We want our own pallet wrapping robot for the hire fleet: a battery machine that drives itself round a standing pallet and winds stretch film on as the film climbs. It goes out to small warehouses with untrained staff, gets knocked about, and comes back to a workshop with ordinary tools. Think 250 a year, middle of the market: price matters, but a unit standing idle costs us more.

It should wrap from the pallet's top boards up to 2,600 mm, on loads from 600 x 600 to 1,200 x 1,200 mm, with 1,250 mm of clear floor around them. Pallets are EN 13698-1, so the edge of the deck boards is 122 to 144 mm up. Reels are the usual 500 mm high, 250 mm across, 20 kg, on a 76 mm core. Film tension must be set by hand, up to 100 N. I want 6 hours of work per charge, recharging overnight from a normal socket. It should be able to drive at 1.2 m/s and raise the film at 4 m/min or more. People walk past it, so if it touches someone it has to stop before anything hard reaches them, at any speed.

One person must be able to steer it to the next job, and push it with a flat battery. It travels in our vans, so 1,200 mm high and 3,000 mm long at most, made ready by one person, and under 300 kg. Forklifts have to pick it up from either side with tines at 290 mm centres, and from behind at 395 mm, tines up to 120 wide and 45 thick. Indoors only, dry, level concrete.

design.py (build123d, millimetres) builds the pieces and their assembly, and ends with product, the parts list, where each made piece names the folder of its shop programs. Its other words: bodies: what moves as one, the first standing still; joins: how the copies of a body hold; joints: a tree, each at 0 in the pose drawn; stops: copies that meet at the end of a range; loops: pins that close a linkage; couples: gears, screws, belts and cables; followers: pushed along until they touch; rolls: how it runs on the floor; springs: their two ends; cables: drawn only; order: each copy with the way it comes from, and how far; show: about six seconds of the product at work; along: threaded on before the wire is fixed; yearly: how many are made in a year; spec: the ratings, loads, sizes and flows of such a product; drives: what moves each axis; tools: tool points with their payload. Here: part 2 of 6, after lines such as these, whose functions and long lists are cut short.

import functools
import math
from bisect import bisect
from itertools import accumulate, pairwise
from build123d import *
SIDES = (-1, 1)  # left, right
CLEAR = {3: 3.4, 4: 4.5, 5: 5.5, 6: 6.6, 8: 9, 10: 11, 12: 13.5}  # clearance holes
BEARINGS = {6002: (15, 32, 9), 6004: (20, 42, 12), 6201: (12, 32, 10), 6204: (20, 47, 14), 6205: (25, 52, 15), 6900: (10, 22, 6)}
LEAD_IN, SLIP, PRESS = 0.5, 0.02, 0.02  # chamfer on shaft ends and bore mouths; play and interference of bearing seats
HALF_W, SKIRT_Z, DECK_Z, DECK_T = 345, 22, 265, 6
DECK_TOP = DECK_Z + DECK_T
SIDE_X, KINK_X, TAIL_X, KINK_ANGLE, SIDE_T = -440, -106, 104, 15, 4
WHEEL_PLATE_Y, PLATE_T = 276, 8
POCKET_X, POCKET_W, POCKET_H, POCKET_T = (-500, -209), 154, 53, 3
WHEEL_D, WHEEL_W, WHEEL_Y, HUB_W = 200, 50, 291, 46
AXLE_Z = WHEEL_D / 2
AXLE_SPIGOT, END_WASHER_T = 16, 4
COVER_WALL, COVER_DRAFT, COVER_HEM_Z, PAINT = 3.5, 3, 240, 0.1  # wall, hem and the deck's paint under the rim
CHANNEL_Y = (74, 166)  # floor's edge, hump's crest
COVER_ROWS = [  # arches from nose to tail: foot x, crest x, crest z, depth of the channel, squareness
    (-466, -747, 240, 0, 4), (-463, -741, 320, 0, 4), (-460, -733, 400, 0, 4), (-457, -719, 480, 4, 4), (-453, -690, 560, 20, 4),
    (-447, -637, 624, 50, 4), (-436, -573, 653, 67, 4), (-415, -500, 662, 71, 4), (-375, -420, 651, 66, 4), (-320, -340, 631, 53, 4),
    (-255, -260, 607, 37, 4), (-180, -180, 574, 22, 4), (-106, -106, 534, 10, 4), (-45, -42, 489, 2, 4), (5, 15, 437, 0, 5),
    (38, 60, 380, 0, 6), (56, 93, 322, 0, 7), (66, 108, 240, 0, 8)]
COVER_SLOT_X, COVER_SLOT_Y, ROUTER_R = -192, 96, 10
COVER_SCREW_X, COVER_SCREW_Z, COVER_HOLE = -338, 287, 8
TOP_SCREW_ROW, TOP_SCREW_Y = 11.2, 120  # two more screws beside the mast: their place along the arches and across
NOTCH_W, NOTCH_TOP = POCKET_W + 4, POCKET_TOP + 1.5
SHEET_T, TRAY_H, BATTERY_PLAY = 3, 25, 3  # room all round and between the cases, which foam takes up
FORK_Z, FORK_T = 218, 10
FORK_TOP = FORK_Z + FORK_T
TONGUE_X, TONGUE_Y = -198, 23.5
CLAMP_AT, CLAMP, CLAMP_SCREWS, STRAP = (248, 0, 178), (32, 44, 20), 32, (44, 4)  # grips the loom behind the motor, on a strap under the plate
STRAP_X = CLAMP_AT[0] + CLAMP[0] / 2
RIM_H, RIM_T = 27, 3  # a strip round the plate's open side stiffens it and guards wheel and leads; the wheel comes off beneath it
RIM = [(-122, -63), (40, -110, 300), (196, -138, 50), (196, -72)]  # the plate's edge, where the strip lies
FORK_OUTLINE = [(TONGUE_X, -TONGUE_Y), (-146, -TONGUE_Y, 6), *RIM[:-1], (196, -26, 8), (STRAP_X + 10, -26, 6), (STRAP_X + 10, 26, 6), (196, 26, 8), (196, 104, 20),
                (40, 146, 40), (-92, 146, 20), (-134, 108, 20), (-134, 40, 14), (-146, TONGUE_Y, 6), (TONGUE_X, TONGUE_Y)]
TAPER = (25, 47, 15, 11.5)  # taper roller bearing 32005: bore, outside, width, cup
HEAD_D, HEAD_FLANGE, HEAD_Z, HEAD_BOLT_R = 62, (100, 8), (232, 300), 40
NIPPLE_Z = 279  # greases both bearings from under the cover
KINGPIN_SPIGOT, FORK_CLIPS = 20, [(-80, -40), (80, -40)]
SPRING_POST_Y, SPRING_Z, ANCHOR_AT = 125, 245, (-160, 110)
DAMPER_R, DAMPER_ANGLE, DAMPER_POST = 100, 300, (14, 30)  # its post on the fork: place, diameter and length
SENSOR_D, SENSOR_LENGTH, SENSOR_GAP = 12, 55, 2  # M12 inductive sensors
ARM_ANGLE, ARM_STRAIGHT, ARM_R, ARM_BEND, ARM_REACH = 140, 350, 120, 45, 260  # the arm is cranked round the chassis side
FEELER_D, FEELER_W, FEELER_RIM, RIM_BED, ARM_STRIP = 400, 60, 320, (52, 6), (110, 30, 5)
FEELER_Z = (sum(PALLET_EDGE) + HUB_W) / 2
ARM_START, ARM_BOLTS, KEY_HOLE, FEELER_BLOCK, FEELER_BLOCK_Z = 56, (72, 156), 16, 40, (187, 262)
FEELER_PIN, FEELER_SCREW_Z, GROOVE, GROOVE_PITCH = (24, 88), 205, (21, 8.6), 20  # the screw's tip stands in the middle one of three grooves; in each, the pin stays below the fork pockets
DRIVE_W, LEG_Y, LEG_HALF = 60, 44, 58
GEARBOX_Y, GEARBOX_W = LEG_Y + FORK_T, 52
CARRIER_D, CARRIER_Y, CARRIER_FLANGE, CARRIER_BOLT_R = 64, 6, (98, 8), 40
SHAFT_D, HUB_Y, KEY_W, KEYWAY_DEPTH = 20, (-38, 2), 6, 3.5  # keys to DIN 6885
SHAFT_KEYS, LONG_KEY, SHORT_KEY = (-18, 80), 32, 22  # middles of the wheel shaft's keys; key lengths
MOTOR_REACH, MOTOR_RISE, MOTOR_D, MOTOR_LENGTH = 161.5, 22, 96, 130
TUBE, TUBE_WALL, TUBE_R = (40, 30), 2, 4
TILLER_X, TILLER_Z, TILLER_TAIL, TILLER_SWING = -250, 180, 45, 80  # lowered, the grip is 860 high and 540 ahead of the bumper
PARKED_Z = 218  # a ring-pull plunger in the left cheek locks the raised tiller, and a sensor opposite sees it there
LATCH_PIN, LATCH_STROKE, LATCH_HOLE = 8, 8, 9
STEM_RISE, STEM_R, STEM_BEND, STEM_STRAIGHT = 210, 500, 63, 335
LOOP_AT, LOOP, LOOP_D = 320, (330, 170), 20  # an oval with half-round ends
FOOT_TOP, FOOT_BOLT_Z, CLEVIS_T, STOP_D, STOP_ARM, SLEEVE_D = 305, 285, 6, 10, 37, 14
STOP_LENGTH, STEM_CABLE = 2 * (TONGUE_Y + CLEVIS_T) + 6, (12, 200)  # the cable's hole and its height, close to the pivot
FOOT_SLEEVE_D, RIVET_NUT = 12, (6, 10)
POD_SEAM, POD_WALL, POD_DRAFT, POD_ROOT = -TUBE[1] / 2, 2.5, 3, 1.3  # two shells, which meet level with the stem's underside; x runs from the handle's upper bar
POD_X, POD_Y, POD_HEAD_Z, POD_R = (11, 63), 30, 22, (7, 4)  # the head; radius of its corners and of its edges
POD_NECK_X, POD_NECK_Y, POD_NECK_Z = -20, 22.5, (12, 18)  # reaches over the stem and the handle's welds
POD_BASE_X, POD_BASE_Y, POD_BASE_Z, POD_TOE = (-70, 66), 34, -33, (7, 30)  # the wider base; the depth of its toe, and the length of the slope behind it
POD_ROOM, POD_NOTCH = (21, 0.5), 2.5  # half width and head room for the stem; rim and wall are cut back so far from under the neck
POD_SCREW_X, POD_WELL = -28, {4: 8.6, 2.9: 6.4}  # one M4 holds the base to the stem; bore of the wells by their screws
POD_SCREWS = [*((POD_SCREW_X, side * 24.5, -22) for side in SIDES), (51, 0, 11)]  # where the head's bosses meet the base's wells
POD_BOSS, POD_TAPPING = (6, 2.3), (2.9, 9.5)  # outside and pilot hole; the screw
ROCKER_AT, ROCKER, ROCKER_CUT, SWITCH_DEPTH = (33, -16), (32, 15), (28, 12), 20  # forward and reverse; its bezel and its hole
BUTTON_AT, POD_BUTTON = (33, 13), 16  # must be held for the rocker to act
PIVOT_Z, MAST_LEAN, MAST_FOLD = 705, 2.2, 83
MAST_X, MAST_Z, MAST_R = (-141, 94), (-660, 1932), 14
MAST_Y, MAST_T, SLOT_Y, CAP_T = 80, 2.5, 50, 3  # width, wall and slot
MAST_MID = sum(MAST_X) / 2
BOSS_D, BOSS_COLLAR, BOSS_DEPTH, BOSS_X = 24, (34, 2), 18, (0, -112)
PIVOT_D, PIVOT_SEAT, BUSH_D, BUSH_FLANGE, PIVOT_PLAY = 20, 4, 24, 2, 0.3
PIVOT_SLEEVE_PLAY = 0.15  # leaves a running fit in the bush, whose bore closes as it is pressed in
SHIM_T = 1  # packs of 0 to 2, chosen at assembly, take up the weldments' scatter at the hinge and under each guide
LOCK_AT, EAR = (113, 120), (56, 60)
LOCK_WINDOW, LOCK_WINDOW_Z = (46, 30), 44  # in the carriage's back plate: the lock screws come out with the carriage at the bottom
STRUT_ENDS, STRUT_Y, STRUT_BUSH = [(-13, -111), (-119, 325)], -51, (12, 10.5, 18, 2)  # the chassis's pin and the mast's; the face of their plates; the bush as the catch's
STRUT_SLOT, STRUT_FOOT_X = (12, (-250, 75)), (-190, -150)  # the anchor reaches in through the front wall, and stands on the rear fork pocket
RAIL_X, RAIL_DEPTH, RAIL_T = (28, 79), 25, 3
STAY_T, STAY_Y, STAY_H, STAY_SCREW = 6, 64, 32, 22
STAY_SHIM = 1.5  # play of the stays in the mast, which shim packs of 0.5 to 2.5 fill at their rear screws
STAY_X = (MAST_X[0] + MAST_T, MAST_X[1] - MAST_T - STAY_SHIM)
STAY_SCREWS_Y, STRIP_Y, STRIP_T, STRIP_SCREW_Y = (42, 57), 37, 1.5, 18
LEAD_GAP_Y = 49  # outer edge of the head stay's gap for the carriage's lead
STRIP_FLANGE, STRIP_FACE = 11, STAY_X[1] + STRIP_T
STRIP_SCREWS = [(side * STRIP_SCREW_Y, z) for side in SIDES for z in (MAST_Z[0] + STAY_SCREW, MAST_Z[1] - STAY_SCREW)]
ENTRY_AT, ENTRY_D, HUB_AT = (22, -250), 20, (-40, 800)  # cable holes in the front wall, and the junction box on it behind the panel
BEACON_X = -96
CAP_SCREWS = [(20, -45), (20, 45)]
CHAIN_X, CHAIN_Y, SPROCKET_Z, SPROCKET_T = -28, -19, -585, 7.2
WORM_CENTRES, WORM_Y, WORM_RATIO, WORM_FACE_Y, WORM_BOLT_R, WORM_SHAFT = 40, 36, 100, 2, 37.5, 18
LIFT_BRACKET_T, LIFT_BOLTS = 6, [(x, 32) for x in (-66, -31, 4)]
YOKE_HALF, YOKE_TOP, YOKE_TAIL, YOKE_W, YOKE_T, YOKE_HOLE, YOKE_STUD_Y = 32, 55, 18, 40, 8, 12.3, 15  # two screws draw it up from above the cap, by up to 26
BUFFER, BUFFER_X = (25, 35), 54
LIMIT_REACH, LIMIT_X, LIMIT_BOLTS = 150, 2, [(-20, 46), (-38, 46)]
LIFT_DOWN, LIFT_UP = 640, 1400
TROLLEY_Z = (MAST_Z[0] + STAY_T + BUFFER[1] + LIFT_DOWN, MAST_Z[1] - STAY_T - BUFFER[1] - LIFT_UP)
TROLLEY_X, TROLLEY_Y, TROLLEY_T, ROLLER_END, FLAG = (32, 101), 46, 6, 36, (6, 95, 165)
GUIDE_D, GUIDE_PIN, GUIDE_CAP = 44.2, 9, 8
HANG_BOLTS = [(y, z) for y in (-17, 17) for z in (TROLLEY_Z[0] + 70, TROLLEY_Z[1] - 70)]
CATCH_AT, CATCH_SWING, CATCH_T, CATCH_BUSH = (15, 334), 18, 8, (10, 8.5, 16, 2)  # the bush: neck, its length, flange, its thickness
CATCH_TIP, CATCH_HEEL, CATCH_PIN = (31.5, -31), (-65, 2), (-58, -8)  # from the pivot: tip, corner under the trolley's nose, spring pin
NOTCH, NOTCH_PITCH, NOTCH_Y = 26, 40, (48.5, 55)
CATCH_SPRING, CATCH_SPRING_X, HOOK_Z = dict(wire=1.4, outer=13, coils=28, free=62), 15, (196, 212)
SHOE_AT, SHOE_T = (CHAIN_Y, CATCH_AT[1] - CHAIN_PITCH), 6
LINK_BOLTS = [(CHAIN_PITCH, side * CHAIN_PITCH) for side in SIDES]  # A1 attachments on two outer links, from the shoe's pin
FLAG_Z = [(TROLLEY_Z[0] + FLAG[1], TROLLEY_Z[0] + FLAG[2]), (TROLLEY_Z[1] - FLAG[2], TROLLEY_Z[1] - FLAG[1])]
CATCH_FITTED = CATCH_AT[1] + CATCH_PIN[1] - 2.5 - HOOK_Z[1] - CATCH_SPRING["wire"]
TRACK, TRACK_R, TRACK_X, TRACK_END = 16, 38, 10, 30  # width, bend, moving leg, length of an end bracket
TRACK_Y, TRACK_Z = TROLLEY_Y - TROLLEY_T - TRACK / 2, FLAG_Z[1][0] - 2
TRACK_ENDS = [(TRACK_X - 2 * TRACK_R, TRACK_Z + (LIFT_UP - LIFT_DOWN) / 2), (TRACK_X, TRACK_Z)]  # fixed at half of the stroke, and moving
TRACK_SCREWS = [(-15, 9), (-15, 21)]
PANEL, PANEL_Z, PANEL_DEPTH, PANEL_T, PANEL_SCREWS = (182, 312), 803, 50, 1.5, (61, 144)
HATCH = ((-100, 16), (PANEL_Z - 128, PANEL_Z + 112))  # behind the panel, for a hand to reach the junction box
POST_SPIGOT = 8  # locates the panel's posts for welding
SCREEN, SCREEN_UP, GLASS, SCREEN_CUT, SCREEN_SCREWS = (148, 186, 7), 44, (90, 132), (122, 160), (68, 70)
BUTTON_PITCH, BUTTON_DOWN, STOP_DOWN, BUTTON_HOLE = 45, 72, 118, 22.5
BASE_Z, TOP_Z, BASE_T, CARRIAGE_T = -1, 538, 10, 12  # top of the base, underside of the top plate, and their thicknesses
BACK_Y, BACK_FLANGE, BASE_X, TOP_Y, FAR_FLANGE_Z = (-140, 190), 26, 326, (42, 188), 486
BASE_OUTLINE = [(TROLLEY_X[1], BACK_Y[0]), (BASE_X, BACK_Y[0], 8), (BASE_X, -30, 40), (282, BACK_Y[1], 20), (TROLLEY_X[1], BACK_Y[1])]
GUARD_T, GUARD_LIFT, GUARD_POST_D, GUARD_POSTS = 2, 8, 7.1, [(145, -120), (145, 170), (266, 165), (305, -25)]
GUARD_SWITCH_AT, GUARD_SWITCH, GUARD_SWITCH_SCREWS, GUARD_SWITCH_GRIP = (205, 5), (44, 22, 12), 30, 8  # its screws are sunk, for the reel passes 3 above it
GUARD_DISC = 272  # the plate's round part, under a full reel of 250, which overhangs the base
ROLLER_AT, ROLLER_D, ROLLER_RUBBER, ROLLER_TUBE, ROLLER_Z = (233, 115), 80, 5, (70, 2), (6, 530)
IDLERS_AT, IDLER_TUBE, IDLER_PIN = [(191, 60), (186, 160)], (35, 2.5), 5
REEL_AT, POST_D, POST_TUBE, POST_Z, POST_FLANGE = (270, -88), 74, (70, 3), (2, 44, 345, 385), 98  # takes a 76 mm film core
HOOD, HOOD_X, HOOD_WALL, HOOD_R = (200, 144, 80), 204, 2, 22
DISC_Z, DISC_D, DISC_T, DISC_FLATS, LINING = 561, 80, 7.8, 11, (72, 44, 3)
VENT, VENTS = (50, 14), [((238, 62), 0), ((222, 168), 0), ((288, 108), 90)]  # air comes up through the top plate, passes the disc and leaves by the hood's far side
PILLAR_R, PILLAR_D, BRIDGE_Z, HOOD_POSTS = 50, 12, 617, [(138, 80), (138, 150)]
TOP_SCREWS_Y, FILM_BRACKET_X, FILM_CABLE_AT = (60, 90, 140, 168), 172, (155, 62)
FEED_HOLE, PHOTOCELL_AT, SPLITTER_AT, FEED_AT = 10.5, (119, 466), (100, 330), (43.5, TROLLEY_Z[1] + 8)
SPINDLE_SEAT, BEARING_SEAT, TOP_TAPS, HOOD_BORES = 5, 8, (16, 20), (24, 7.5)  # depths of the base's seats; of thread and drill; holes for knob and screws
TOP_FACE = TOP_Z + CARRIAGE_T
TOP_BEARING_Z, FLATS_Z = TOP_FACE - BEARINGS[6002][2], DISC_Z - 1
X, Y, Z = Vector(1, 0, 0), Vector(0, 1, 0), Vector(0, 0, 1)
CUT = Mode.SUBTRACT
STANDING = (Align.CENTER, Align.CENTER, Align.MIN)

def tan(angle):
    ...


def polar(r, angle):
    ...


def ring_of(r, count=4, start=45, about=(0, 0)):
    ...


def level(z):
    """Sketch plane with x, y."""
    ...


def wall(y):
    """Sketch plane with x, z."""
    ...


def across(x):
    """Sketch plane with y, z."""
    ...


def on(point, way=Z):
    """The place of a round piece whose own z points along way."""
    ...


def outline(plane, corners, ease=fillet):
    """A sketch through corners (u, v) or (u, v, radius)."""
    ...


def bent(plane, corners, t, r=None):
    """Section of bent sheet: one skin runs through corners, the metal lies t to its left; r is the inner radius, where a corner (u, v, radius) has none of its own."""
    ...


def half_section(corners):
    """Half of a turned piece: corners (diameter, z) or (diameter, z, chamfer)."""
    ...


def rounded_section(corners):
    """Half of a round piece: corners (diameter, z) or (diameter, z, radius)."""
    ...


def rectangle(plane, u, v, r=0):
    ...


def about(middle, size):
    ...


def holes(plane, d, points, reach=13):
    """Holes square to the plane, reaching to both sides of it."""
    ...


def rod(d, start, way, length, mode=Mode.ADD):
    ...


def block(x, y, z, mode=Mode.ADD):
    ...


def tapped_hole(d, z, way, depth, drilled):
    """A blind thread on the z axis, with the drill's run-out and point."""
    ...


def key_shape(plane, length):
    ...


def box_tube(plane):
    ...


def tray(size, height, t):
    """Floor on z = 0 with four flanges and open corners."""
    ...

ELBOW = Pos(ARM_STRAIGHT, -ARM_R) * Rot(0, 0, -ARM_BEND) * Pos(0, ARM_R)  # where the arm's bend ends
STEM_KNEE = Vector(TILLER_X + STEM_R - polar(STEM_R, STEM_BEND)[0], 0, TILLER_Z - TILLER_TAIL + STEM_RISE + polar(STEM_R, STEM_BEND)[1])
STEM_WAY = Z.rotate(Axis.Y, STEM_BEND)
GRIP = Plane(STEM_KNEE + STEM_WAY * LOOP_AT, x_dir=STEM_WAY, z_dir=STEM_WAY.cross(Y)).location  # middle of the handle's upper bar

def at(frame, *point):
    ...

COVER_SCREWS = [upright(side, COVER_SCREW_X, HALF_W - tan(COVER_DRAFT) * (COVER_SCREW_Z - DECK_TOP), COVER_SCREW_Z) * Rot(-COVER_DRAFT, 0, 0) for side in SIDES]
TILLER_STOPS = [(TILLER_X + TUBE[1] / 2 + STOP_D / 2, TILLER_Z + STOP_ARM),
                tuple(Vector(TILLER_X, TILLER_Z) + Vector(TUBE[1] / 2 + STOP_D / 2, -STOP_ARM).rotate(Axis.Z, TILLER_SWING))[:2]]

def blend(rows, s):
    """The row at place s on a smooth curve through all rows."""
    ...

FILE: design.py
def cover_arch(foot_x, crest_x, crest_z, channel, square, count=30):
    """Points at even steps from the left hem over both humps to the right hem."""
    rise = Vector(crest_x - foot_x, 0, crest_z - COVER_HEM_Z)
    nose = min(max(-rise.X, 0) / (foot_x - COVER_ROWS[0][1]), 1)

    def point(step):
        h = 1 - step ** square
        p = Vector(foot_x, 0, COVER_HEM_Z) + rise * h
        wide = HALF_W - tan(COVER_DRAFT) * (p.Z - DECK_TOP) - tan(KINK_ANGLE) * 8 * math.log1p(math.exp((p.X - KINK_X) / 8))
        y = wide * max((1 - (nose * h) ** 2) ** (square / 2) - (1 - nose ** 2) ** (square / 2) * h ** 6, 0) ** (1 / square)
        bank = min(max((y - CHANNEL_Y[0]) / (CHANNEL_Y[1] - CHANNEL_Y[0]), 0), 1)
        return p + Y * y - rise.normalized() * channel * (1 + math.cos(math.pi * bank)) / 2

    fine = [point(k / 300) for k in range(301)]
    run = [0, *accumulate((b - a).length for a, b in pairwise(fine))]
    spots = [(bisect(run, s := run[-1] * k / count) - 1, s) for k in range(1, count)]
    half = [*(fine[i] + (fine[i + 1] - fine[i]) * ((s - run[i]) / (run[i + 1] - run[i])) for i, s in spots), fine[-1]]
    return [Vector(p.X, -p.Y, p.Z) for p in half[::-1]] + [fine[0]] + half


@functools.cache
def cover_grid(inset=0):
    """The arches of the outer skin, or of a skin that lies inset below it."""
    grid = [cover_arch(*blend(COVER_ROWS, k / 2)) for k in range(2 * len(COVER_ROWS) - 1)]
    step = lambda items, k: items[min(k + 1, len(items) - 1)] - items[max(k - 1, 0)]
    sunk = [[p - step([row[j] for row in grid], i).cross(step(arch, j)).normalized() * inset for j, p in enumerate(arch)] for i, arch in enumerate(grid)]
    return [[Vector(q.X, q.Y, COVER_HEM_Z) if p.Z < COVER_HEM_Z + 0.01 else q for p, q in zip(*pair)] for pair in zip(grid, sunk)]


@functools.cache
def cover_body(inset=0, span=12):
    """The solid under that skin, lofted in five tangent strips."""
    wires = []
    for arch in cover_grid(inset):
        last = len(arch) - 1
        way = lambda k: (arch[min(k + 1, last)] - arch[max(k - 1, 0)]) / (1 if k in (0, last) else 2)
        strips = [Edge.make_spline(arch[k:k + span + 1], [way(k), way(k + span)], parameters=list(range(span + 1)), scale=False) for k in range(0, last, span)]
        wires.append(Wire([*strips, Edge.make_line(arch[-1], arch[0])]))
    return Solid.make_loft(wires)


def top_screw(side):
    """The place of a screw on the bank beside the mast: z stands square to the skin, and y points outward."""
    rows = [cover_arch(*blend(COVER_ROWS, TOP_SCREW_ROW + step), 150) for step in (-0.05, 0, 0.05)]
    k = min(range(len(rows[1])), key=lambda k: abs(rows[1][k].Y - side * TOP_SCREW_Y))
    normal = (rows[2][k] - rows[0][k]).cross(rows[1][k + 1] - rows[1][k - 1])
    return Plane(rows[1][k], x_dir=(side * Y).cross(normal), z_dir=normal).location


TOP_SCREWS = [top_screw(side) for side in SIDES]


def make_cover():
    with BuildPart() as cover:
        add(cover_body())
        split(bisect_by=level(DECK_TOP + PAINT))
        add(cover_body(COVER_WALL), mode=CUT)
        extrude(rectangle(level(COVER_HEM_Z), (COVER_SLOT_X, TAIL_X + 40), about(0, 2 * COVER_SLOT_Y), ROUTER_R), PIVOT_Z, dir=Z, mode=CUT)
        for x in POCKET_X:
            block(about(x, NOTCH_W), about(0, 800), (COVER_HEM_Z, NOTCH_TOP), CUT)
        for place in (*COVER_SCREWS, *TOP_SCREWS):
            holes(Plane(place), COVER_HOLE, [(0, 0)])
    return cover.part


# ---------------------------------------------------------------- rear axles; z points outward from the wheel's inner face
def make_stub_axle():
    bore, collar = BEARINGS[6204][0] - SLIP, WHEEL_PLATE_Y + PLATE_T - WHEEL_Y
    root, tip = collar - PLATE_T + 0.5, HUB_W - 0.5
    with BuildPart() as axle:
        revolve(half_section([(10, root), (AXLE_SPIGOT - 0.04, root, LEAD_IN), (AXLE_SPIGOT - 0.04, collar), (28, collar, LEAD_IN), (28, 0, LEAD_IN), (bore, 0), (bore, tip, 1),
                              (10, tip), (10, tip - 19), (8.5, tip - 19), (8.5, root + 26), (10, root + 26)]), Axis.Z)
    return axle.part


def spacer(bore, outside, length):
    with BuildPart() as sleeve:
        revolve(half_section([(bore, 0), (outside, 0, 0.3), (outside, length, 0.3), (bore, length)]), Axis.Z)
    return sleeve.part


def make_hub_spacer():
    return spacer(BEARINGS[6204][0] + 0.2, 26, HUB_W - 2 * BEARINGS[6204][2])


def make_hub_washer():
    with BuildPart() as washer:
        revolve(half_section([(10.5, 0), (27, 0), (27, 1), (44, 1), (44, END_WASHER_T, 1), (10.5, END_WASHER_T)]), Axis.Z)
    return washer.part


# ---------------------------------------------------------------- steering fork
def make_steering_head():
    (low, high), (flange, thick), seat = HEAD_Z, HEAD_FLANGE, TAPER[1] - PRESS
    with BuildPart() as head:
        revolve(half_section([(seat, low + 2, LEAD_IN), (HEAD_D, low + 2, 1), (HEAD_D, DECK_Z - thick), (flange, DECK_Z - thick, LEAD_IN), (flange, DECK_Z, LEAD_IN), (HEAD_D, DECK_Z),
                              (HEAD_D, high + 2, 1), (seat, high + 2, LEAD_IN), (seat, high - TAPER[2]), (41, high - TAPER[2]), (41, low + TAPER[2]), (seat, low + TAPER[2])]), Axis.Z)
        holes(level(DECK_Z), CLEAR[6], ring_of(HEAD_BOLT_R), thick + 1)
        rod(6, (0, 0, NIPPLE_Z), -X, HEAD_D, CUT)
    return head.part


def make_kingpin():
    (low, high), seat = HEAD_Z, TAPER[0] - SLIP
    with BuildPart() as pin:
        revolve(half_section([(0, FORK_Z + 0.5), (KINGPIN_SPIGOT - 0.04, FORK_Z + 0.5, LEAD_IN), (KINGPIN_SPIGOT - 0.04, FORK_TOP), (36, FORK_TOP, LEAD_IN), (36, low, LEAD_IN), (seat, low),
                              (seat, high - 5), (22.6, high - 5), (22.6, high - 1), (TAPER[0], high - 1), (TAPER[0], high + 12, 1.2), (0, high + 12)]), Axis.Z)
        tapped_hole(12, FORK_Z + 0.5, 1, 26, 32)
    return pin.part


def make_steering_plate():
    with BuildPart() as plate:
        extrude(outline(level(0), FORK_OUTLINE), FORK_T, dir=Z)
        holes(level(0), KINGPIN_SPIGOT, [(0, 0)])
        holes(level(0), 8, [polar(s, ARM_ANGLE) for s in ARM_BOLTS])
        holes(level(0), CLEAR[5], FORK_CLIPS)
        holes(level(0), CLEAR[8], [(0, SPRING_POST_Y), polar(DAMPER_R, DAMPER_ANGLE)])
    return plate.part


def make_steering_rim():
    """z = 0 on its lower edge."""
    with BuildPart() as rim:
        extrude(bent(level(0), RIM, -RIM_T), RIM_H, dir=Z)
    return rim.part


def make_clamp_strap():
    with BuildPart() as strap:
        extrude(rectangle(across(STRAP_X), about(CLAMP_AT[1], STRAP[0]), (CLAMP_AT[2] - CLAMP[2] / 2 - 2, FORK_Z)), STRAP[1], dir=X)
        holes(across(STRAP_X), CLEAR[4], [(y, CLAMP_AT[2]) for y in about(CLAMP_AT[1], CLAMP_SCREWS)])
    return strap.part


def make_fork_leg():
    with BuildPart() as leg:
        extrude(outline(wall(0), [(-LEG_HALF, FORK_Z - AXLE_Z), (-LEG_HALF, -LEG_HALF, 45), (LEG_HALF, -LEG_HALF, 45), (LEG_HALF, FORK_Z - AXLE_Z)]), FORK_T, dir=Y)
        holes(wall(0), CARRIER_D - 4 + 0.3, [(0, 0)])
        holes(wall(0), 8.4, ring_of(CARRIER_BOLT_R + 2, start=45 + MOTOR_RISE))
    return leg.part


def make_bearing_carrier():
    (flange, thick), seat, width = CARRIER_FLANGE, BEARINGS[6205][1] - PRESS, BEARINGS[6205][2]
    with BuildPart() as carrier:
        revolve(half_section([(seat, CARRIER_Y, LEAD_IN), (CARRIER_D, CARRIER_Y, 1), (CARRIER_D, LEG_Y - thick), (flange + 2, LEG_Y - thick, LEAD_IN), (flange + 2, LEG_Y, LEAD_IN), (CARRIER_D - 4, LEG_Y),
                              (CARRIER_D - 4, GEARBOX_Y - 0.5, LEAD_IN), (seat, GEARBOX_Y - 0.5, LEAD_IN), (seat, GEARBOX_Y - 1 - width), (45, GEARBOX_Y - 1 - width), (45, CARRIER_Y + width), (seat, CARRIER_Y + width)]), Axis.Z)
        holes(level(LEG_Y), CLEAR[8], ring_of(CARRIER_BOLT_R + 2), thick + 1)
    return carrier.part


def make_wheel_shaft():
    seat, ends, slide = BEARINGS[6205][0] + PRESS / 2, (HUB_Y[0] + 0.5, GEARBOX_Y + GEARBOX_W + 1.5), SHAFT_D - 0.03
    with BuildPart() as shaft:
        revolve(half_section([(0, ends[0]), (slide, ends[0], LEAD_IN), (slide, HUB_Y[1]), (32, HUB_Y[1], LEAD_IN), (32, CARRIER_Y, LEAD_IN), (seat, CARRIER_Y),
                              (seat, GEARBOX_Y - 1.5, LEAD_IN), (slide, GEARBOX_Y - 1.5), (slide, ends[1], LEAD_IN), (0, ends[1])]), Axis.Z)
        for middle in SHAFT_KEYS:
            extrude(key_shape(Plane((0, SHAFT_D / 2 - KEYWAY_DEPTH, middle), x_dir=X, z_dir=Y), LONG_KEY), KEY_W, dir=Y, mode=CUT)
        for end, way in zip(ends, (1, -1)):
            tapped_hole(8, end, way, 19, 23)
    return shaft.part


def make_shaft_spacer():
    return spacer(BEARINGS[6205][0] + 0.2, 32, GEARBOX_Y - 1 - CARRIER_Y - 2 * BEARINGS[6205][2])


def make_end_washer():
    with BuildPart() as washer:
        Cylinder(15, END_WASHER_T, align=STANDING)
        Hole(CLEAR[8] / 2)
    return washer.part


def make_clevis_cheek():  # reaches down in front of the wheel and back under the plate; the leads of tiller and sensor pass its notch
    front, top = TILLER_X - 18, PARKED_Z + 18
    with BuildPart() as cheek:
        extrude(outline(wall(0), [(-293, 178, 5), (-261, 135, 12), (-123, 135, 12), (-90, 178, 20), (-90, FORK_Z), (-114, FORK_Z), (-114, 204, 4), (-152, 204, 6),
                                  (-152, FORK_TOP - 4), (-200, FORK_TOP - 4, 10), (-216, top, 10), (front, top, 16), (front, 188, 8)]), CLEVIS_T / 2, both=True)
        holes(wall(0), 10.5, [(TILLER_X, TILLER_Z)])
        holes(wall(0), STOP_D + 0.2, TILLER_STOPS)
        holes(wall(0), SENSOR_D, [(TILLER_X, PARKED_Z)])
    return cheek.part


def make_tiller_stop():
    with BuildPart() as bar:
        Cylinder(STOP_D / 2, STOP_LENGTH)
    return bar.part


def make_tiller_sleeve():
    return spacer(10.2, SLEEVE_D - 0.1, 2 * TONGUE_Y)


def make_feeler_arm():
    with BuildPart() as arm:
        with BuildLine() as path:
            first = Line((ARM_START, 0), (ARM_STRAIGHT, 0))
            TangentArc(first @ 1, ELBOW.position, tangent=X)
            Line(ELBOW.position, at(ELBOW, ARM_REACH - FEELER_BLOCK / 2, 0, 0))
        sweep(box_tube(across(ARM_START)), path.wire())
        holes(level(-TUBE[1] / 2), CLEAR[8], [(s, 0) for s in ARM_BOLTS])
        holes(level(TUBE[1] / 2), KEY_HOLE, [(s, 0) for s in ARM_BOLTS])
    return arm.part


def make_arm_strip():  # lies inside the arm and spreads the screws' grip to its walls
    length, width, thick = ARM_STRIP
    with BuildPart() as strip:
        extrude(rectangle(level(0), about(sum(ARM_BOLTS) / 2, length), about(0, width), 4), thick, dir=Z)
        holes(level(0), CLEAR[8], [(s, 0) for s in ARM_BOLTS])
    return strip.part


def make_feeler_block():
    with BuildPart() as clamp:
        block(about(0, FEELER_BLOCK), about(0, FEELER_BLOCK), FEELER_BLOCK_Z)
        rod(FEELER_PIN[0] + 0.2, (0, 0, 0), Z, FEELER_BLOCK_Z[1], CUT)
        rod(8, (0, 0, FEELER_SCREW_Z), X, FEELER_BLOCK, CUT)
    return clamp.part


def make_feeler_pin():
    (d, length), seat = FEELER_PIN, BEARINGS[6204][0] - SLIP
    grooves = [about(FEELER_Z - FEELER_SCREW_Z + k * GROOVE_PITCH, GROOVE[1]) for k in (-1, 0, 1)]
    with BuildPart() as pin:
        revolve(half_section([(0, -length), (d, -length, 1), *(corner for low, high in grooves for corner in ((d, low), (GROOVE[0], low), (GROOVE[0], high), (d, high))),
                              (d, 0, LEAD_IN), (seat, 0), (seat, HUB_W - 0.5, 1), (0, HUB_W - 0.5)]), Axis.Z)
        tapped_hole(10, HUB_W - 0.5, -1, 20, 25)
    return pin.part


# ---------------------------------------------------------------- tiller
def make_tiller_stem():
    foot = Vector(TILLER_X, 0, TILLER_Z - TILLER_TAIL)
    with BuildPart() as stem:
        with BuildLine() as path:
            rise = Line(foot, foot + Z * STEM_RISE)
            TangentArc(rise @ 1, STEM_KNEE, tangent=Z)
            Line(STEM_KNEE, STEM_KNEE + STEM_WAY * STEM_STRAIGHT)
        sweep(box_tube(Plane(foot, x_dir=Y, z_dir=Z)), path.wire())
        holes(wall(0), SLEEVE_D, [(TILLER_X, TILLER_Z)], TUBE[0])
        holes(wall(0), FOOT_SLEEVE_D, [(TILLER_X, FOOT_BOLT_Z)], TUBE[0])
        holes(wall(-TUBE[0] / 2), LATCH_HOLE, [(TILLER_X, PARKED_Z)], 5)
        holes(across(TILLER_X + TUBE[1] / 2), STEM_CABLE[0], [(0, STEM_CABLE[1])], 5)
        holes(Plane(GRIP).offset(-TUBE[1] / 2), RIVET_NUT[0], [(POD_SCREW_X, 0)], 5)
    return stem.part


def make_tiller_foot():
    front, half = TILLER_X - TUBE[1] / 2 - SHEET_T, TUBE[0] / 2 + SHEET_T
    with BuildPart() as foot:
        extrude(bent(level(TILLER_Z - TILLER_TAIL), [(TILLER_X + TUBE[1] / 2, half), (front, half), (front, -half), (TILLER_X + TUBE[1] / 2, -half)], SHEET_T), FOOT_TOP - TILLER_Z + TILLER_TAIL, dir=Z)
        holes(wall(0), SLEEVE_D, [(TILLER_X, TILLER_Z)], TUBE[0])
        holes(wall(0), CLEAR[8], [(TILLER_X, FOOT_BOLT_Z)], TUBE[0])
        holes(wall(-half), LATCH_HOLE, [(TILLER_X, PARKED_Z)], 5)
    return foot.part


def make_foot_sleeve():  # keeps the foot's bolt from crushing the stem
    return spacer(8.5, FOOT_SLEEVE_D - 0.1, TUBE[0])


def make_handle():
    """Half of the loop; both ends meet the stem's side."""
    root, r = TUBE[0] / 2, LOOP[1] / 2
    with BuildPart() as handle:
        with BuildLine() as path:
            upper = Line((r, root), (r, LOOP[0] / 2 - r))
            end = JernArc(upper @ 1, upper % 1, r, 180)
            Line(end @ 1, (-r, root))
        with BuildSketch(Plane((r, root, 0), z_dir=Y)):
            Circle(LOOP_D / 2)
            Circle(LOOP_D / 2 - TUBE_WALL, mode=CUT)
        sweep(path=path.wire())
    return handle.part


def pod_block(x, half, z, radii=(0, 0), draft=POD_DRAFT):
    """A drafted block from the level z[0] up to z[1]; radii: of its corners and of its upper edges."""
    with BuildPart() as body:
        extrude(rectangle(level(z[0]), x, about(0, 2 * half), radii[0]), z[1] - z[0], dir=Z, taper=draft)
        if radii[1]:
            fillet(body.edges().group_by(Axis.Z)[-1], radii[1])
    return body.part


def pod_rim():
    return pod_block(POD_BASE_X, POD_BASE_Y, (POD_SEAM, POD_SEAM + POD_WALL), (POD_R[0], 1))


def pod_hump(inset=0):
    return pod_block((POD_X[0] + inset, POD_X[1] - inset), POD_Y - inset, (POD_SEAM, POD_HEAD_Z - inset), [r - inset for r in POD_R])


def pod_neck():
    return pod_block((POD_NECK_X, POD_X[0] + 3 * POD_WALL), POD_NECK_Y, POD_NECK_Z, (3, 2.5))


def under_pod_neck():
    return pod_block((POD_NECK_X - POD_NOTCH, POD_X[0] + 3 * POD_WALL), POD_NECK_Y + POD_NOTCH, (POD_SEAM, POD_NECK_Z[0]))


def pod_cone(d, point, height, draft, mode=Mode.ADD):
    """d across at the point, widening over the height, which is negative downward."""
    with Locations(on(point, Z * height)):
        Cone(d / 2, d / 2 + abs(height) * tan(draft), abs(height), align=STANDING, mode=mode)


def make_pod_head():
    """It slides onto the stem's end: its neck passes over the handle, and its rim beneath."""
    rim, hump, neck, hollow, notch = pod_rim(), pod_hump(), pod_neck(), pod_hump(POD_WALL), under_pod_neck()
    stem_room = pod_block((POD_BASE_X[0] - 5, POD_X[0] + 3 * POD_WALL), POD_ROOM[0], (POD_SEAM, TUBE[1] / 2 + POD_ROOM[1]), (0, 1), 1)
    with BuildPart() as head:
        add([rim, hump])
        fillet(head.faces().filter_by(Plane.XY).sort_by(Axis.Z)[1].inner_wires()[0].edges(), POD_ROOT)
        add(neck)
        add([hollow, stem_room, notch], mode=CUT)
        for x, y, z in POD_SCREWS:
            roof = POD_SEAM if z < POD_SEAM else POD_HEAD_Z - POD_WALL
            pod_cone(POD_BOSS[0], (x, y, z), roof - z, 0.5)
            rod(POD_BOSS[1], (x, y, z), Z, roof - z + 0.7, CUT)
        block(*map(about, ROCKER_AT, ROCKER_CUT), about(POD_HEAD_Z, 2 * POD_WALL), CUT)
        holes(level(POD_HEAD_Z), POD_BUTTON, [BUTTON_AT], POD_WALL)
    return head.part


def pod_tray(inset=0):
    (toe, heel), floor, (deep, long) = POD_BASE_X, POD_BASE_Z + inset, POD_TOE
    slope = math.atan2(POD_SEAM - deep - POD_BASE_Z, long)
    knee = toe + long + inset * math.tan(slope / 2)
    with BuildPart() as tray:
        extrude(rectangle(Plane((0, 0, POD_SEAM), x_dir=X, z_dir=-Z), (toe + inset, heel - inset), about(0, 2 * (POD_BASE_Y - inset)), POD_R[0] - inset), POD_SEAM - floor, taper=POD_DRAFT)
        extrude(outline(wall(0), [(toe - 5, floor + (knee - toe + 5) * math.tan(slope)), (knee, floor), (toe - 5, floor)]), POD_BASE_Y, both=True, mode=CUT)
        underside = tray.faces().filter_by(lambda face: face.normal_at().Z < -0.5)
        fillet(underside.edges().filter_by(lambda edge: abs(edge.center().X - knee) > 1), POD_R[1] - inset)
    return tray.part


def pod_wells():
    """Top, bore and screw hole of each."""
    return [((POD_SCREW_X, 0, POD_SEAM), POD_WELL[4], CLEAR[4]), *((point, POD_WELL[POD_TAPPING[0]], CLEAR[3]) for point in POD_SCREWS)]


def pod_post(d, height):
    """The outside of a well: z = 0 on its top, and its root is rounded into the floor."""
    root = d + 2 * height * tan(1)
    with BuildPart() as post:
        revolve(rounded_section([(0, 0), (d, 0), (root, -height, POD_ROOT), (root + 3 * POD_ROOT, -height), (root + 3 * POD_ROOT, -height - 1), (0, -height - 1)]), Axis.Z)
    return post.part


def make_pod_base():
    outside, inside = pod_tray(), pod_tray(POD_WALL)
    posts = [Pos(top) * pod_post(bore + 3.2, top[2] - POD_BASE_Z - POD_WALL) for top, bore, _ in pod_wells()]
    with BuildPart() as base:
        add(outside)
        add(inside, mode=CUT)
        add(posts)
        for (x, y, z), bore, hole in pod_wells():
            pod_cone(bore, (x, y, z - POD_WALL), POD_BASE_Z + POD_WALL - z, 1, CUT)
            holes(level(z), hole, [(x, y)], POD_WALL)
    return base.part


# ---------------------------------------------------------------- mast
def mast_half(side):
    (front, rear), (foot, head) = MAST_X, MAST_Z
    with BuildPart() as half:
        extrude(bent(level(foot), [(front, 0), (front, side * MAST_Y), (rear, side * MAST_Y), (rear, side * SLOT_Y)], -side * MAST_T, MAST_R - MAST_T), head - foot, dir=Z)
        holes(wall(side * MAST_Y), BOSS_D + 0.3, [(x, 0) for x in BOSS_X])
        for x, y in zip(MAST_X, STAY_SCREWS_Y):
            holes(across(x), CLEAR[6] if x == front else CLEAR[5], [(side * y, z) for z in (foot + STAY_SCREW, head - STAY_SCREW)])
        holes(across(front), ENTRY_D, [(side * ENTRY_AT[0], ENTRY_AT[1])])
        if side < 0:  # behind the panel
            extrude(rectangle(wall(-MAST_Y), *HATCH, 20), 5, both=True, mode=CUT)
            holes(wall(-MAST_Y), POST_SPIGOT + 0.4, [(MAST_MID + x, PANEL_Z + z) for x, z in PANEL_POSTS])
            holes(across(front), CLEAR[4], [(HUB_AT[0], z) for z in about(HUB_AT[1], 110)])
            extrude(rectangle(across(front), about(STRUT_Y - PLATE_T / 2, STRUT_SLOT[0]), STRUT_SLOT[1], 4), 5, both=True, mode=CUT)
    return half.part


def make_left_mast_half():
    return mast_half(-1)

def make_right_mast_half():
    return mast_half(1)


def rail_channel(front_edge):
    web = MAST_Y - MAST_T
    extrude(bent(level(0), [(RAIL_X[1], web - RAIL_DEPTH), (RAIL_X[1], web), (RAIL_X[0], web), (RAIL_X[0], front_edge)], RAIL_T), (MAST_Z[1] - MAST_Z[0]) / 2 - 12, both=True)


def make_guide_rail():
    with BuildPart() as rail:
        rail_channel(MAST_Y - MAST_T - RAIL_DEPTH)
    return rail.part


def make_catch_rail():  # its front flange runs on past the rollers' track, notched for the pawl
    level_with_pawl = FLAG_Z[1][0] + 1 - NOTCH / 2 - sum(MAST_Z) / 2
    with BuildPart() as rail:
        rail_channel(NOTCH_Y[0])
        with BuildSketch(across(RAIL_X[0])), Locations(*((NOTCH_Y[0], level_with_pawl + z) for z in range(-LIFT_DOWN, LIFT_UP + 1, NOTCH_PITCH))):
            Rectangle(2 * (NOTCH_Y[1] - NOTCH_Y[0]), NOTCH)
        extrude(amount=RAIL_T, mode=CUT)
    return rail.part


def make_track_lug():  # holds the energy chain's fixed end
    (x, z), root = TRACK_ENDS[0], MAST_X[0] + MAST_T
    with BuildPart() as lug:
        extrude(outline(wall(TRACK_Y + TRACK / 2), [(root, z - TRACK_END), (x + TRACK / 2, z), (x + TRACK / 2, z + TRACK_END), (root, z + 2 * TRACK_END)]), SIDE_T, dir=Y)
        holes(wall(TRACK_Y + TRACK / 2), 4, [(x + dx, z + dz) for dx, dz in TRACK_SCREWS])
    return lug.part


def make_strut_lug():  # its long tail spreads the gas spring's push along the front wall
    (x, z), root = STRUT_ENDS[1], MAST_X[0] + MAST_T
    with BuildPart() as lug:
        extrude(outline(wall(STRUT_Y), [(root, z - 18), (x + 15, z - 18, 12), (x + 15, z + 30, 30), (root + 10, z + 180), (root, z + 180)]), PLATE_T, dir=-Y)
        holes(wall(STRUT_Y), 8, [(x, z)])
    return lug.part


def flanged_bush(bore, neck, length, flange, thick):
    """z = 0 on the face that it is screwed to."""
    with BuildPart() as bush:
        revolve(half_section([(bore, 0), (neck, 0, 0.3), (neck, length), (flange, length), (flange, length + thick, 0.3), (bore, length + thick)]), Axis.Z)
    return bush.part


def make_strut_bush():
    return flanged_bush(8.2, *STRUT_BUSH)


def make_mast_boss():
    collar, high = BOSS_COLLAR
    with BuildPart() as boss:
        revolve(half_section([(12, -BOSS_DEPTH), (BOSS_D, -BOSS_DEPTH, 1), (BOSS_D, 0), (collar, 0), (collar, high, LEAD_IN), (PIVOT_D + 0.2, high, LEAD_IN), (PIVOT_D + 0.2, high - PIVOT_SEAT), (12, high - PIVOT_SEAT)]), Axis.Z)
    return boss.part


def make_pivot_sleeve():
    return spacer(12.5, PIVOT_D - PIVOT_SLEEVE_PLAY, PIVOT_SEAT + SHIM_T + BUSH_FLANGE + PIVOT_PLAY + PLATE_T + 0.5)


def make_pivot_bush():
    with BuildPart() as bush:
        revolve(half_section([(PIVOT_D, -BUSH_FLANGE, 0.3), (BOSS_COLLAR[0], -BUSH_FLANGE), (BOSS_COLLAR[0], 0), (BUSH_D + 0.05, 0), (BUSH_D + 0.05, PLATE_T, LEAD_IN), (PIVOT_D, PLATE_T, 0.3)]), Axis.Z)
    return bush.part


def make_lock_ear():
    with BuildPart() as ear:
        extrude(outline(level(0), [(0, -EAR[1] / 2), (EAR[0], -EAR[1] / 2, 12), (EAR[0], EAR[1] / 2, 12), (0, EAR[1] / 2)]), PLATE_T / 2, both=True)
        holes(level(0), CLEAR[12], [(LOCK_AT[0] - MAST_Y, 0)])
    return ear.part


def end_stay(head):
    front, rear = STAY_X
    with BuildPart() as stay:
        extrude(bent(wall(0), [(front, STAY_H), (front, 0), (rear, 0), (rear, STAY_H)], STAY_T), STAY_Y, both=True)
        holes(across(front), 6, [(side * STAY_SCREWS_Y[0], STAY_SCREW) for side in SIDES])
        holes(across(rear), 5, [(side * y, STAY_SCREW) for side in SIDES for y in (STAY_SCREWS_Y[1], STRIP_SCREW_Y)])
        holes(level(0), 6, [(BUFFER_X, 0)])
        holes(level(0), 5, [(x, -y) for x, y in LIMIT_BOLTS])
        inner, outer = about(STRIP_Y - 1, STAY_T)
        for gap in ((-LEAD_GAP_Y if head else -outer, -inner), (inner, outer)):  # the slot cover's flanges slide through, and at the head the carriage's lead rises in
            extrude(rectangle(level(0), (rear - 2.5 * STAY_T, rear + STAY_T), gap, 2), STAY_H, dir=Z, mode=CUT)
        if head:
            holes(level(0), CLEAR[8], [(CHAIN_X, side * YOKE_STUD_Y - CHAIN_Y) for side in SIDES])
            holes(level(0), 16.5, [(BEACON_X, 0)])
            holes(level(0), 6, CAP_SCREWS)
        else:
            holes(level(0), CLEAR[6], LIFT_BOLTS)
    return stay.part


def make_foot_stay():
    return end_stay(False)


def make_head_stay():
    return end_stay(True)


def make_mast_cap():
    with BuildPart() as cap:
        extrude(rectangle(level(0), MAST_X, about(0, 2 * MAST_Y), MAST_R), CAP_T, dir=Z)
        holes(level(0), CLEAR[8], [(CHAIN_X, CHAIN_Y + side * YOKE_STUD_Y) for side in SIDES])
        holes(level(0), 16.5, [(BEACON_X, 0)])
        holes(level(0), CLEAR[6], CAP_SCREWS)
        extrude(rectangle(level(0), about(MAST_X[1], 2 * (STRIP_FLANGE + STAY_SHIM) + 6), about(0, 2 * STRIP_Y + 4), 2), CAP_T, dir=Z, mode=CUT)  # lets the slot cover out
    return cap.part


def make_slot_cover():  # a cold-rolled channel, its back at y = 0
    with BuildPart() as strip:
        block(about(0, 2 * STRIP_Y), (0, STRIP_FLANGE), MAST_Z)
        block(about(0, 2 * (STRIP_Y - STRIP_T)), (STRIP_T, STRIP_FLANGE), MAST_Z, CUT)
        holes(wall(0), CLEAR[5], STRIP_SCREWS)
    return strip.part


def make_lift_bracket():  # z from the mast's foot
    axis, face = (CHAIN_X, SPROCKET_Z - MAST_Z[0]), WORM_FACE_Y - LIFT_BRACKET_T
    with BuildPart() as bracket:
        extrude(bent(across(CHAIN_X - 52), [(face, axis[1] + 44), (face, STAY_T), (48, STAY_T)], LIFT_BRACKET_T), 98, dir=X)
        holes(wall(face), 30, [axis])
        holes(wall(face), CLEAR[6], ring_of(WORM_BOLT_R, about=axis))
        holes(level(STAY_T), 6, LIFT_BOLTS)
    return bracket.part


def make_limit_bracket():  # z from the mast's end
    with BuildPart() as bracket:
        extrude(bent(wall(-60), [(-48, STAY_T), (LIMIT_X + SHEET_T, STAY_T), (LIMIT_X + SHEET_T, LIMIT_REACH + 22)], SHEET_T), 29, dir=Y)
        holes(level(STAY_T), CLEAR[5], [(x, -y) for x, y in LIMIT_BOLTS])
        with BuildSketch(across(LIMIT_X)), Locations((TROLLEY_T / 2 - TROLLEY_Y, LIMIT_REACH)):
            SlotOverall(26, SENSOR_D + 0.5, rotation=90)
        extrude(amount=5, both=True, mode=CUT)
    return bracket.part


def make_idler_yoke():
    half = YOKE_HALF + YOKE_T
    with BuildPart() as yoke:
        extrude(bent(across(0), [(half, -YOKE_TAIL), (half, YOKE_TOP), (-half, YOKE_TOP), (-half, -YOKE_TAIL)], YOKE_T), YOKE_W / 2, both=True)
        holes(wall(0), YOKE_HOLE, [(0, 0)], 2 * half)
        holes(level(YOKE_TOP), 8, [(0, side * YOKE_STUD_Y) for side in SIDES])
    return yoke.part


def make_idler_spacer():
    return spacer(12.2, 18, YOKE_HALF - BEARINGS[6201][2] / 2)


def make_panel_post():
    with BuildPart() as post:
        revolve(half_section([(0, -2), (POST_SPIGOT, -2, 0.3), (POST_SPIGOT, 0), (16, 0), (16, PANEL_DEPTH - PANEL_T, LEAD_IN), (0, PANEL_DEPTH - PANEL_T)]), Axis.Z)
        tapped_hole(4, PANEL_DEPTH - PANEL_T, -1, 8.5, 11)
    return post.part


PANEL_POSTS = [(x * PANEL_SCREWS[0], y * PANEL_SCREWS[1]) for x in SIDES for y in SIDES]
SCREEN_POSTS = [(x * SCREEN_SCREWS[0], y * SCREEN_SCREWS[1]) for x in SIDES for y in SIDES]
BUTTONS = [(-BUTTON_PITCH, -BUTTON_DOWN), (BUTTON_PITCH, -BUTTON_DOWN), (0, -BUTTON_DOWN), (0, -STOP_DOWN)]  # start, pause, power, stop


def make_panel_bezel():
    """Lies face down: its y runs down the mast."""
    with BuildPart() as bezel:
        tray(PANEL, PANEL_DEPTH - 0.5, PANEL_T)
        extrude(rectangle(level(0), about(0, SCREEN_CUT[0]), about(-SCREEN_UP, SCREEN_CUT[1]), 2), PANEL_T, dir=Z, mode=CUT)
        holes(level(0), CLEAR[4], PANEL_POSTS)
        holes(level(0), CLEAR[3], [(x, y - SCREEN_UP) for x, y in SCREEN_POSTS])
        holes(level(0), BUTTON_HOLE, [(x, -y) for x, y in BUTTONS])
    return bezel.part


# ---------------------------------------------------------------- trolley
def make_trolley():
    (front, back), (low, high), (left, right) = TROLLEY_X, TROLLEY_Z, (about(side * (TROLLEY_Y - TROLLEY_T / 2), TROLLEY_T) for side in SIDES)
    heel = CATCH_AT[1] + CATCH_HEEL[1]
    with BuildPart() as trolley:
        extrude(bent(level(low), [(front, -TROLLEY_Y), (back, -TROLLEY_Y), (back, TROLLEY_Y), (front, TROLLEY_Y)], TROLLEY_T), high - low, dir=Z)
        for leg, flag in zip((left, right), FLAG_Z):  # seen by the limit sensors; the right one also backs the pawl when it catches
            block((front - FLAG[0], front), leg, flag)
        block((front - FLAG[0], front), left, (heel, heel + 20))  # rests on the pawl's tail
        block((CATCH_SPRING_X - 9, front), left, HOOK_Z)
        block(about(CATCH_SPRING_X, TROLLEY_T), left, (HOOK_Z[0], HOOK_Z[1] - 7), CUT)  # takes the spring's hook
        block((TRACK_X + TRACK_SCREWS[0][0] - 7, front), right, (FLAG_Z[1][0], TRACK_Z + TRACK_END - 2))
        holes(wall(TROLLEY_Y), 4, [(TRACK_X + x, TRACK_Z + z) for x, z in TRACK_SCREWS])
        holes(wall(0), 6, [(sum(RAIL_X) / 2, z) for z in (low + ROLLER_END, high - ROLLER_END)], 60)
        holes(across(back), 6, HANG_BOLTS)
        holes(across(back), CATCH_BUSH[2] + 2, [SHOE_AT])  # to reach the shoe's screw
    return trolley.part


def make_trolley_tie():
    with BuildPart() as tie:
        block((TROLLEY_X[0], 76), about(0, 2 * (TROLLEY_Y - TROLLEY_T)), (0, TROLLEY_T))
    return tie.part


def swung(point, angle):
    """A point (u, v) of the pawl after a turn about its pivot."""
    return tuple(Vector(point).rotate(Axis.Z, angle))[:2]


SHOE_PIN = (SHOE_AT[0] - CATCH_AT[0], SHOE_AT[1] - CATCH_AT[1])


def make_chain_anchor():  # carries the pawl's pivot; x and y as the pawl's
    with BuildPart() as anchor:
        extrude(rectangle(level(0), about(-CATCH_AT[0], 2 * (TROLLEY_Y - TROLLEY_T)), (-42, 18)), TROLLEY_T, dir=Z)
        holes(level(0), 6, [(0, 0)])
        holes(level(0), CATCH_BUSH[2] + 14, [swung(SHOE_PIN, CATCH_SWING / 2)])
    return anchor.part


def make_catch_pawl():
    back, face = FLAG_Z[1][0] - CATCH_AT[1], swung(CATCH_TIP, CATCH_SWING)[1]  # heights of its finger's edges, which lie level when it catches
    reach = CATCH_TIP[0] / polar(1, CATCH_SWING)[0] - back * tan(CATCH_SWING)
    with BuildPart() as pawl:
        extrude(outline(level(0), [CATCH_TIP, swung((reach, back), -CATCH_SWING), (*swung((22, back), -CATCH_SWING), 4), (12, 14, 12), (-10, 14, 12), (-48, CATCH_HEEL[1], 10), (*CATCH_HEEL, 2),
                                   (CATCH_HEEL[0], -17, 6), (-40, -27, 12), (*swung((18, face), -CATCH_SWING), 10)]), CATCH_T / 2, both=True)
        holes(level(0), CATCH_BUSH[0] + 0.3, [(0, 0), SHOE_PIN])
        holes(level(0), 5, [CATCH_PIN])
    return pawl.part


def make_catch_bush():
    return flanged_bush(6.2, *CATCH_BUSH)


def make_chain_shoe():
    wide, high = LINK_BOLTS[1][0] + 6.3, LINK_BOLTS[1][1] + 7.3
    with BuildPart() as shoe:
        extrude(outline(level(0), [(-10, -8, 8), (8, -high, 6), (wide, -high, 4), (wide, high, 4), (8, high, 6), (-10, 8, 8)]), SHOE_T, dir=Z)
        holes(level(0), 6, [(0, 0)])
        holes(level(0), 4, LINK_BOLTS)
    return shoe.part


def make_catch_spring():  # drawn as the tube that its coils fill, without its hooks
    return tube(CATCH_SPRING["outer"], CATCH_SPRING["wire"], CATCH_FITTED)


def make_guide_pin():  # its flange keeps the roller on the bearing
    bore, width = BEARINGS[6201][0] - SLIP, BEARINGS[6201][2]
    with BuildPart() as pin:
        revolve(half_section([(6.2, 0), (30, 0, 0.3), (30, GUIDE_PIN - 2.5, 0.3), (18, GUIDE_PIN - 2.5), (18, GUIDE_PIN, 0.3), (bore, GUIDE_PIN),
                              (bore, GUIDE_PIN + width - 0.4, LEAD_IN), (6.2, GUIDE_PIN + width - 0.4)]), Axis.Z)
    return pin.part


def make_guide_roller():
    seat = BEARINGS[6201][1] - 0.08
    with BuildPart() as roller:
        revolve(half_section([(27, -2), (GUIDE_D, -2, 1), (GUIDE_D, 13, 1), (seat, 13, LEAD_IN), (seat, 0), (27, 0)]), Axis.Z)
    return roller.part


def make_guide_cap():  # runs on the rail's web
    with BuildPart() as cap:
        revolve(half_section([(6.2, 0), (18, 0), (18, GUIDE_CAP, LEAD_IN), (11.5, GUIDE_CAP), (11.5, 3), (6.2, 3)]), Axis.Z)
    return cap.part


# ---------------------------------------------------------------- film carriage
BACK_FACE = TROLLEY_X[1] + SHEET_T
PILLARS = ring_of(PILLAR_R, 2, 45)
FILM_BOLTS = [(FILM_BRACKET_X - 18, ROLLER_AT[1] + side * 15) for side in SIDES]


def make_back_plate():
    back, tip = TROLLEY_X[1], TROLLEY_X[1] + BACK_FLANGE + 4
    with BuildPart() as plate:
        extrude(bent(level(BASE_Z), [(tip, BACK_Y[1]), (back, BACK_Y[1]), (back, BACK_Y[0]), (tip, BACK_Y[0])], SHEET_T), TOP_Z - 3 - BASE_Z, dir=Z)
        block((back, BACK_FACE), (TOP_Y[0] + 6, TOP_Y[1] - 8), (TOP_Z - 3, TOP_FACE))
        block((back, tip), (TOP_Y[1] - 8, BACK_Y[1]), (FAR_FLANGE_Z, TOP_Z), CUT)
        holes(across(back), CLEAR[6], HANG_BOLTS)
        holes(across(back), CLEAR[6], [(y, TOP_Z + CARRIAGE_T / 2 - 1) for y in TOP_SCREWS_Y])
        with BuildSketch(across(back)), Locations(*((side * LOCK_AT[0], LOCK_WINDOW_Z) for side in SIDES)):
            SlotOverall(*LOCK_WINDOW, rotation=90)
        extrude(amount=SHEET_T, mode=CUT)
        holes(across(back), FEED_HOLE, [FEED_AT])
        holes(across(back), 3, [(SPLITTER_AT[0], z) for z in about(SPLITTER_AT[1], 30)])
        holes(wall(BACK_Y[1]), SENSOR_D + 0.5, [PHOTOCELL_AT])
    return plate.part


GUARD_SWITCH_BOLTS = [(x, GUARD_SWITCH_AT[1]) for x in about(GUARD_SWITCH_AT[0], GUARD_SWITCH_SCREWS)]


def make_carriage_base():
    with BuildPart() as base:
        extrude(outline(level(0), BASE_OUTLINE), BASE_T, dir=Z)
        holes(level(0), 26, [ROLLER_AT])
        rod(BEARINGS[6002][1] - PRESS, (*ROLLER_AT, BASE_T), -Z, BEARING_SEAT, CUT)
        holes(level(0), CLEAR[6], IDLERS_AT)
        holes(level(0), CLEAR[10], [REEL_AT])
        rod(BEARINGS[6004][0], (*REEL_AT, BASE_T), -Z, SPINDLE_SEAT, CUT)
        holes(level(0), 8, [*GUARD_POSTS, GUARD_SWITCH_AT])
        holes(level(0), 4, GUARD_SWITCH_BOLTS)
    return base.part


def make_guard_plate():
    with BuildPart() as plate:
        extrude(outline(level(0), BASE_OUTLINE), GUARD_T, dir=Z)
        rod(GUARD_DISC, (*REEL_AT, 0), Z, GUARD_T)
        holes(level(0), GUARD_POST_D, GUARD_POSTS)
        holes(level(0), 13, IDLERS_AT)  # these pass over the screw heads
        holes(level(0), 20, [REEL_AT])
    return plate.part


def make_top_plate():
    with BuildPart() as plate:
        extrude(outline(level(0), [(BACK_FACE, TOP_Y[0]), (HOOD_X + HOOD[0] / 2 + 4, TOP_Y[0], HOOD_R), (HOOD_X + HOOD[0] / 2 + 4, TOP_Y[1], HOOD_R), (BACK_FACE, TOP_Y[1])]), CARRIAGE_T, dir=Z)
        holes(level(0), 26, [ROLLER_AT])
        rod(BEARINGS[6002][1] - PRESS, (*ROLLER_AT, TOP_BEARING_Z - TOP_Z), Z, CARRIAGE_T, CUT)
        holes(level(0), CLEAR[6], [*IDLERS_AT, *HOOD_POSTS, *ring_of(PILLAR_R, 2, 45, ROLLER_AT)])
        with BuildSketch():
            for middle, angle in VENTS:
                with Locations(middle):
                    SlotOverall(*VENT, rotation=angle)
        extrude(amount=CARRIAGE_T, mode=CUT)
        holes(level(0), 10, [FILM_CABLE_AT])
        holes(level(0), 4, FILM_BOLTS)
        for y in TOP_SCREWS_Y:
            for d, depth in zip((6, 5), TOP_TAPS):
                rod(d, (BACK_FACE, y, CARRIAGE_T / 2 - 1), X, depth, CUT)
    return plate.part


def roller_end(neck, journal):
    """Plug for the brake roller's tube; z points out of the tube."""
    outside, seat = ROLLER_TUBE[0], BEARINGS[6002][0] + PRESS / 2
    plug = outside - 2 * ROLLER_TUBE[1] - 0.3
    return half_section([(0, -6), (plug, -6, 1), (plug, 0), (outside, 0), (outside, 2, LEAD_IN), (20, 2), (20, neck, 0.3), (seat, neck), (seat, neck + journal, LEAD_IN), (0, neck + journal)])


def make_lower_roller_end():
    with BuildPart() as end:
        revolve(roller_end(ROLLER_Z[0] - (BASE_Z - BEARING_SEAT + BEARINGS[6002][2]), BEARINGS[6002][2]), Axis.Z)
    return end.part


def make_upper_roller_end():
    with BuildPart() as end:
        revolve(roller_end(TOP_BEARING_Z - ROLLER_Z[1], DISC_Z + DISC_T - 1 - TOP_BEARING_Z), Axis.Z)
        for side in SIDES:  # flats for the brake disc
            block((side * DISC_FLATS / 2, side * 10), (-10, 10), (FLATS_Z - ROLLER_Z[1], 100), CUT)
    return end.part
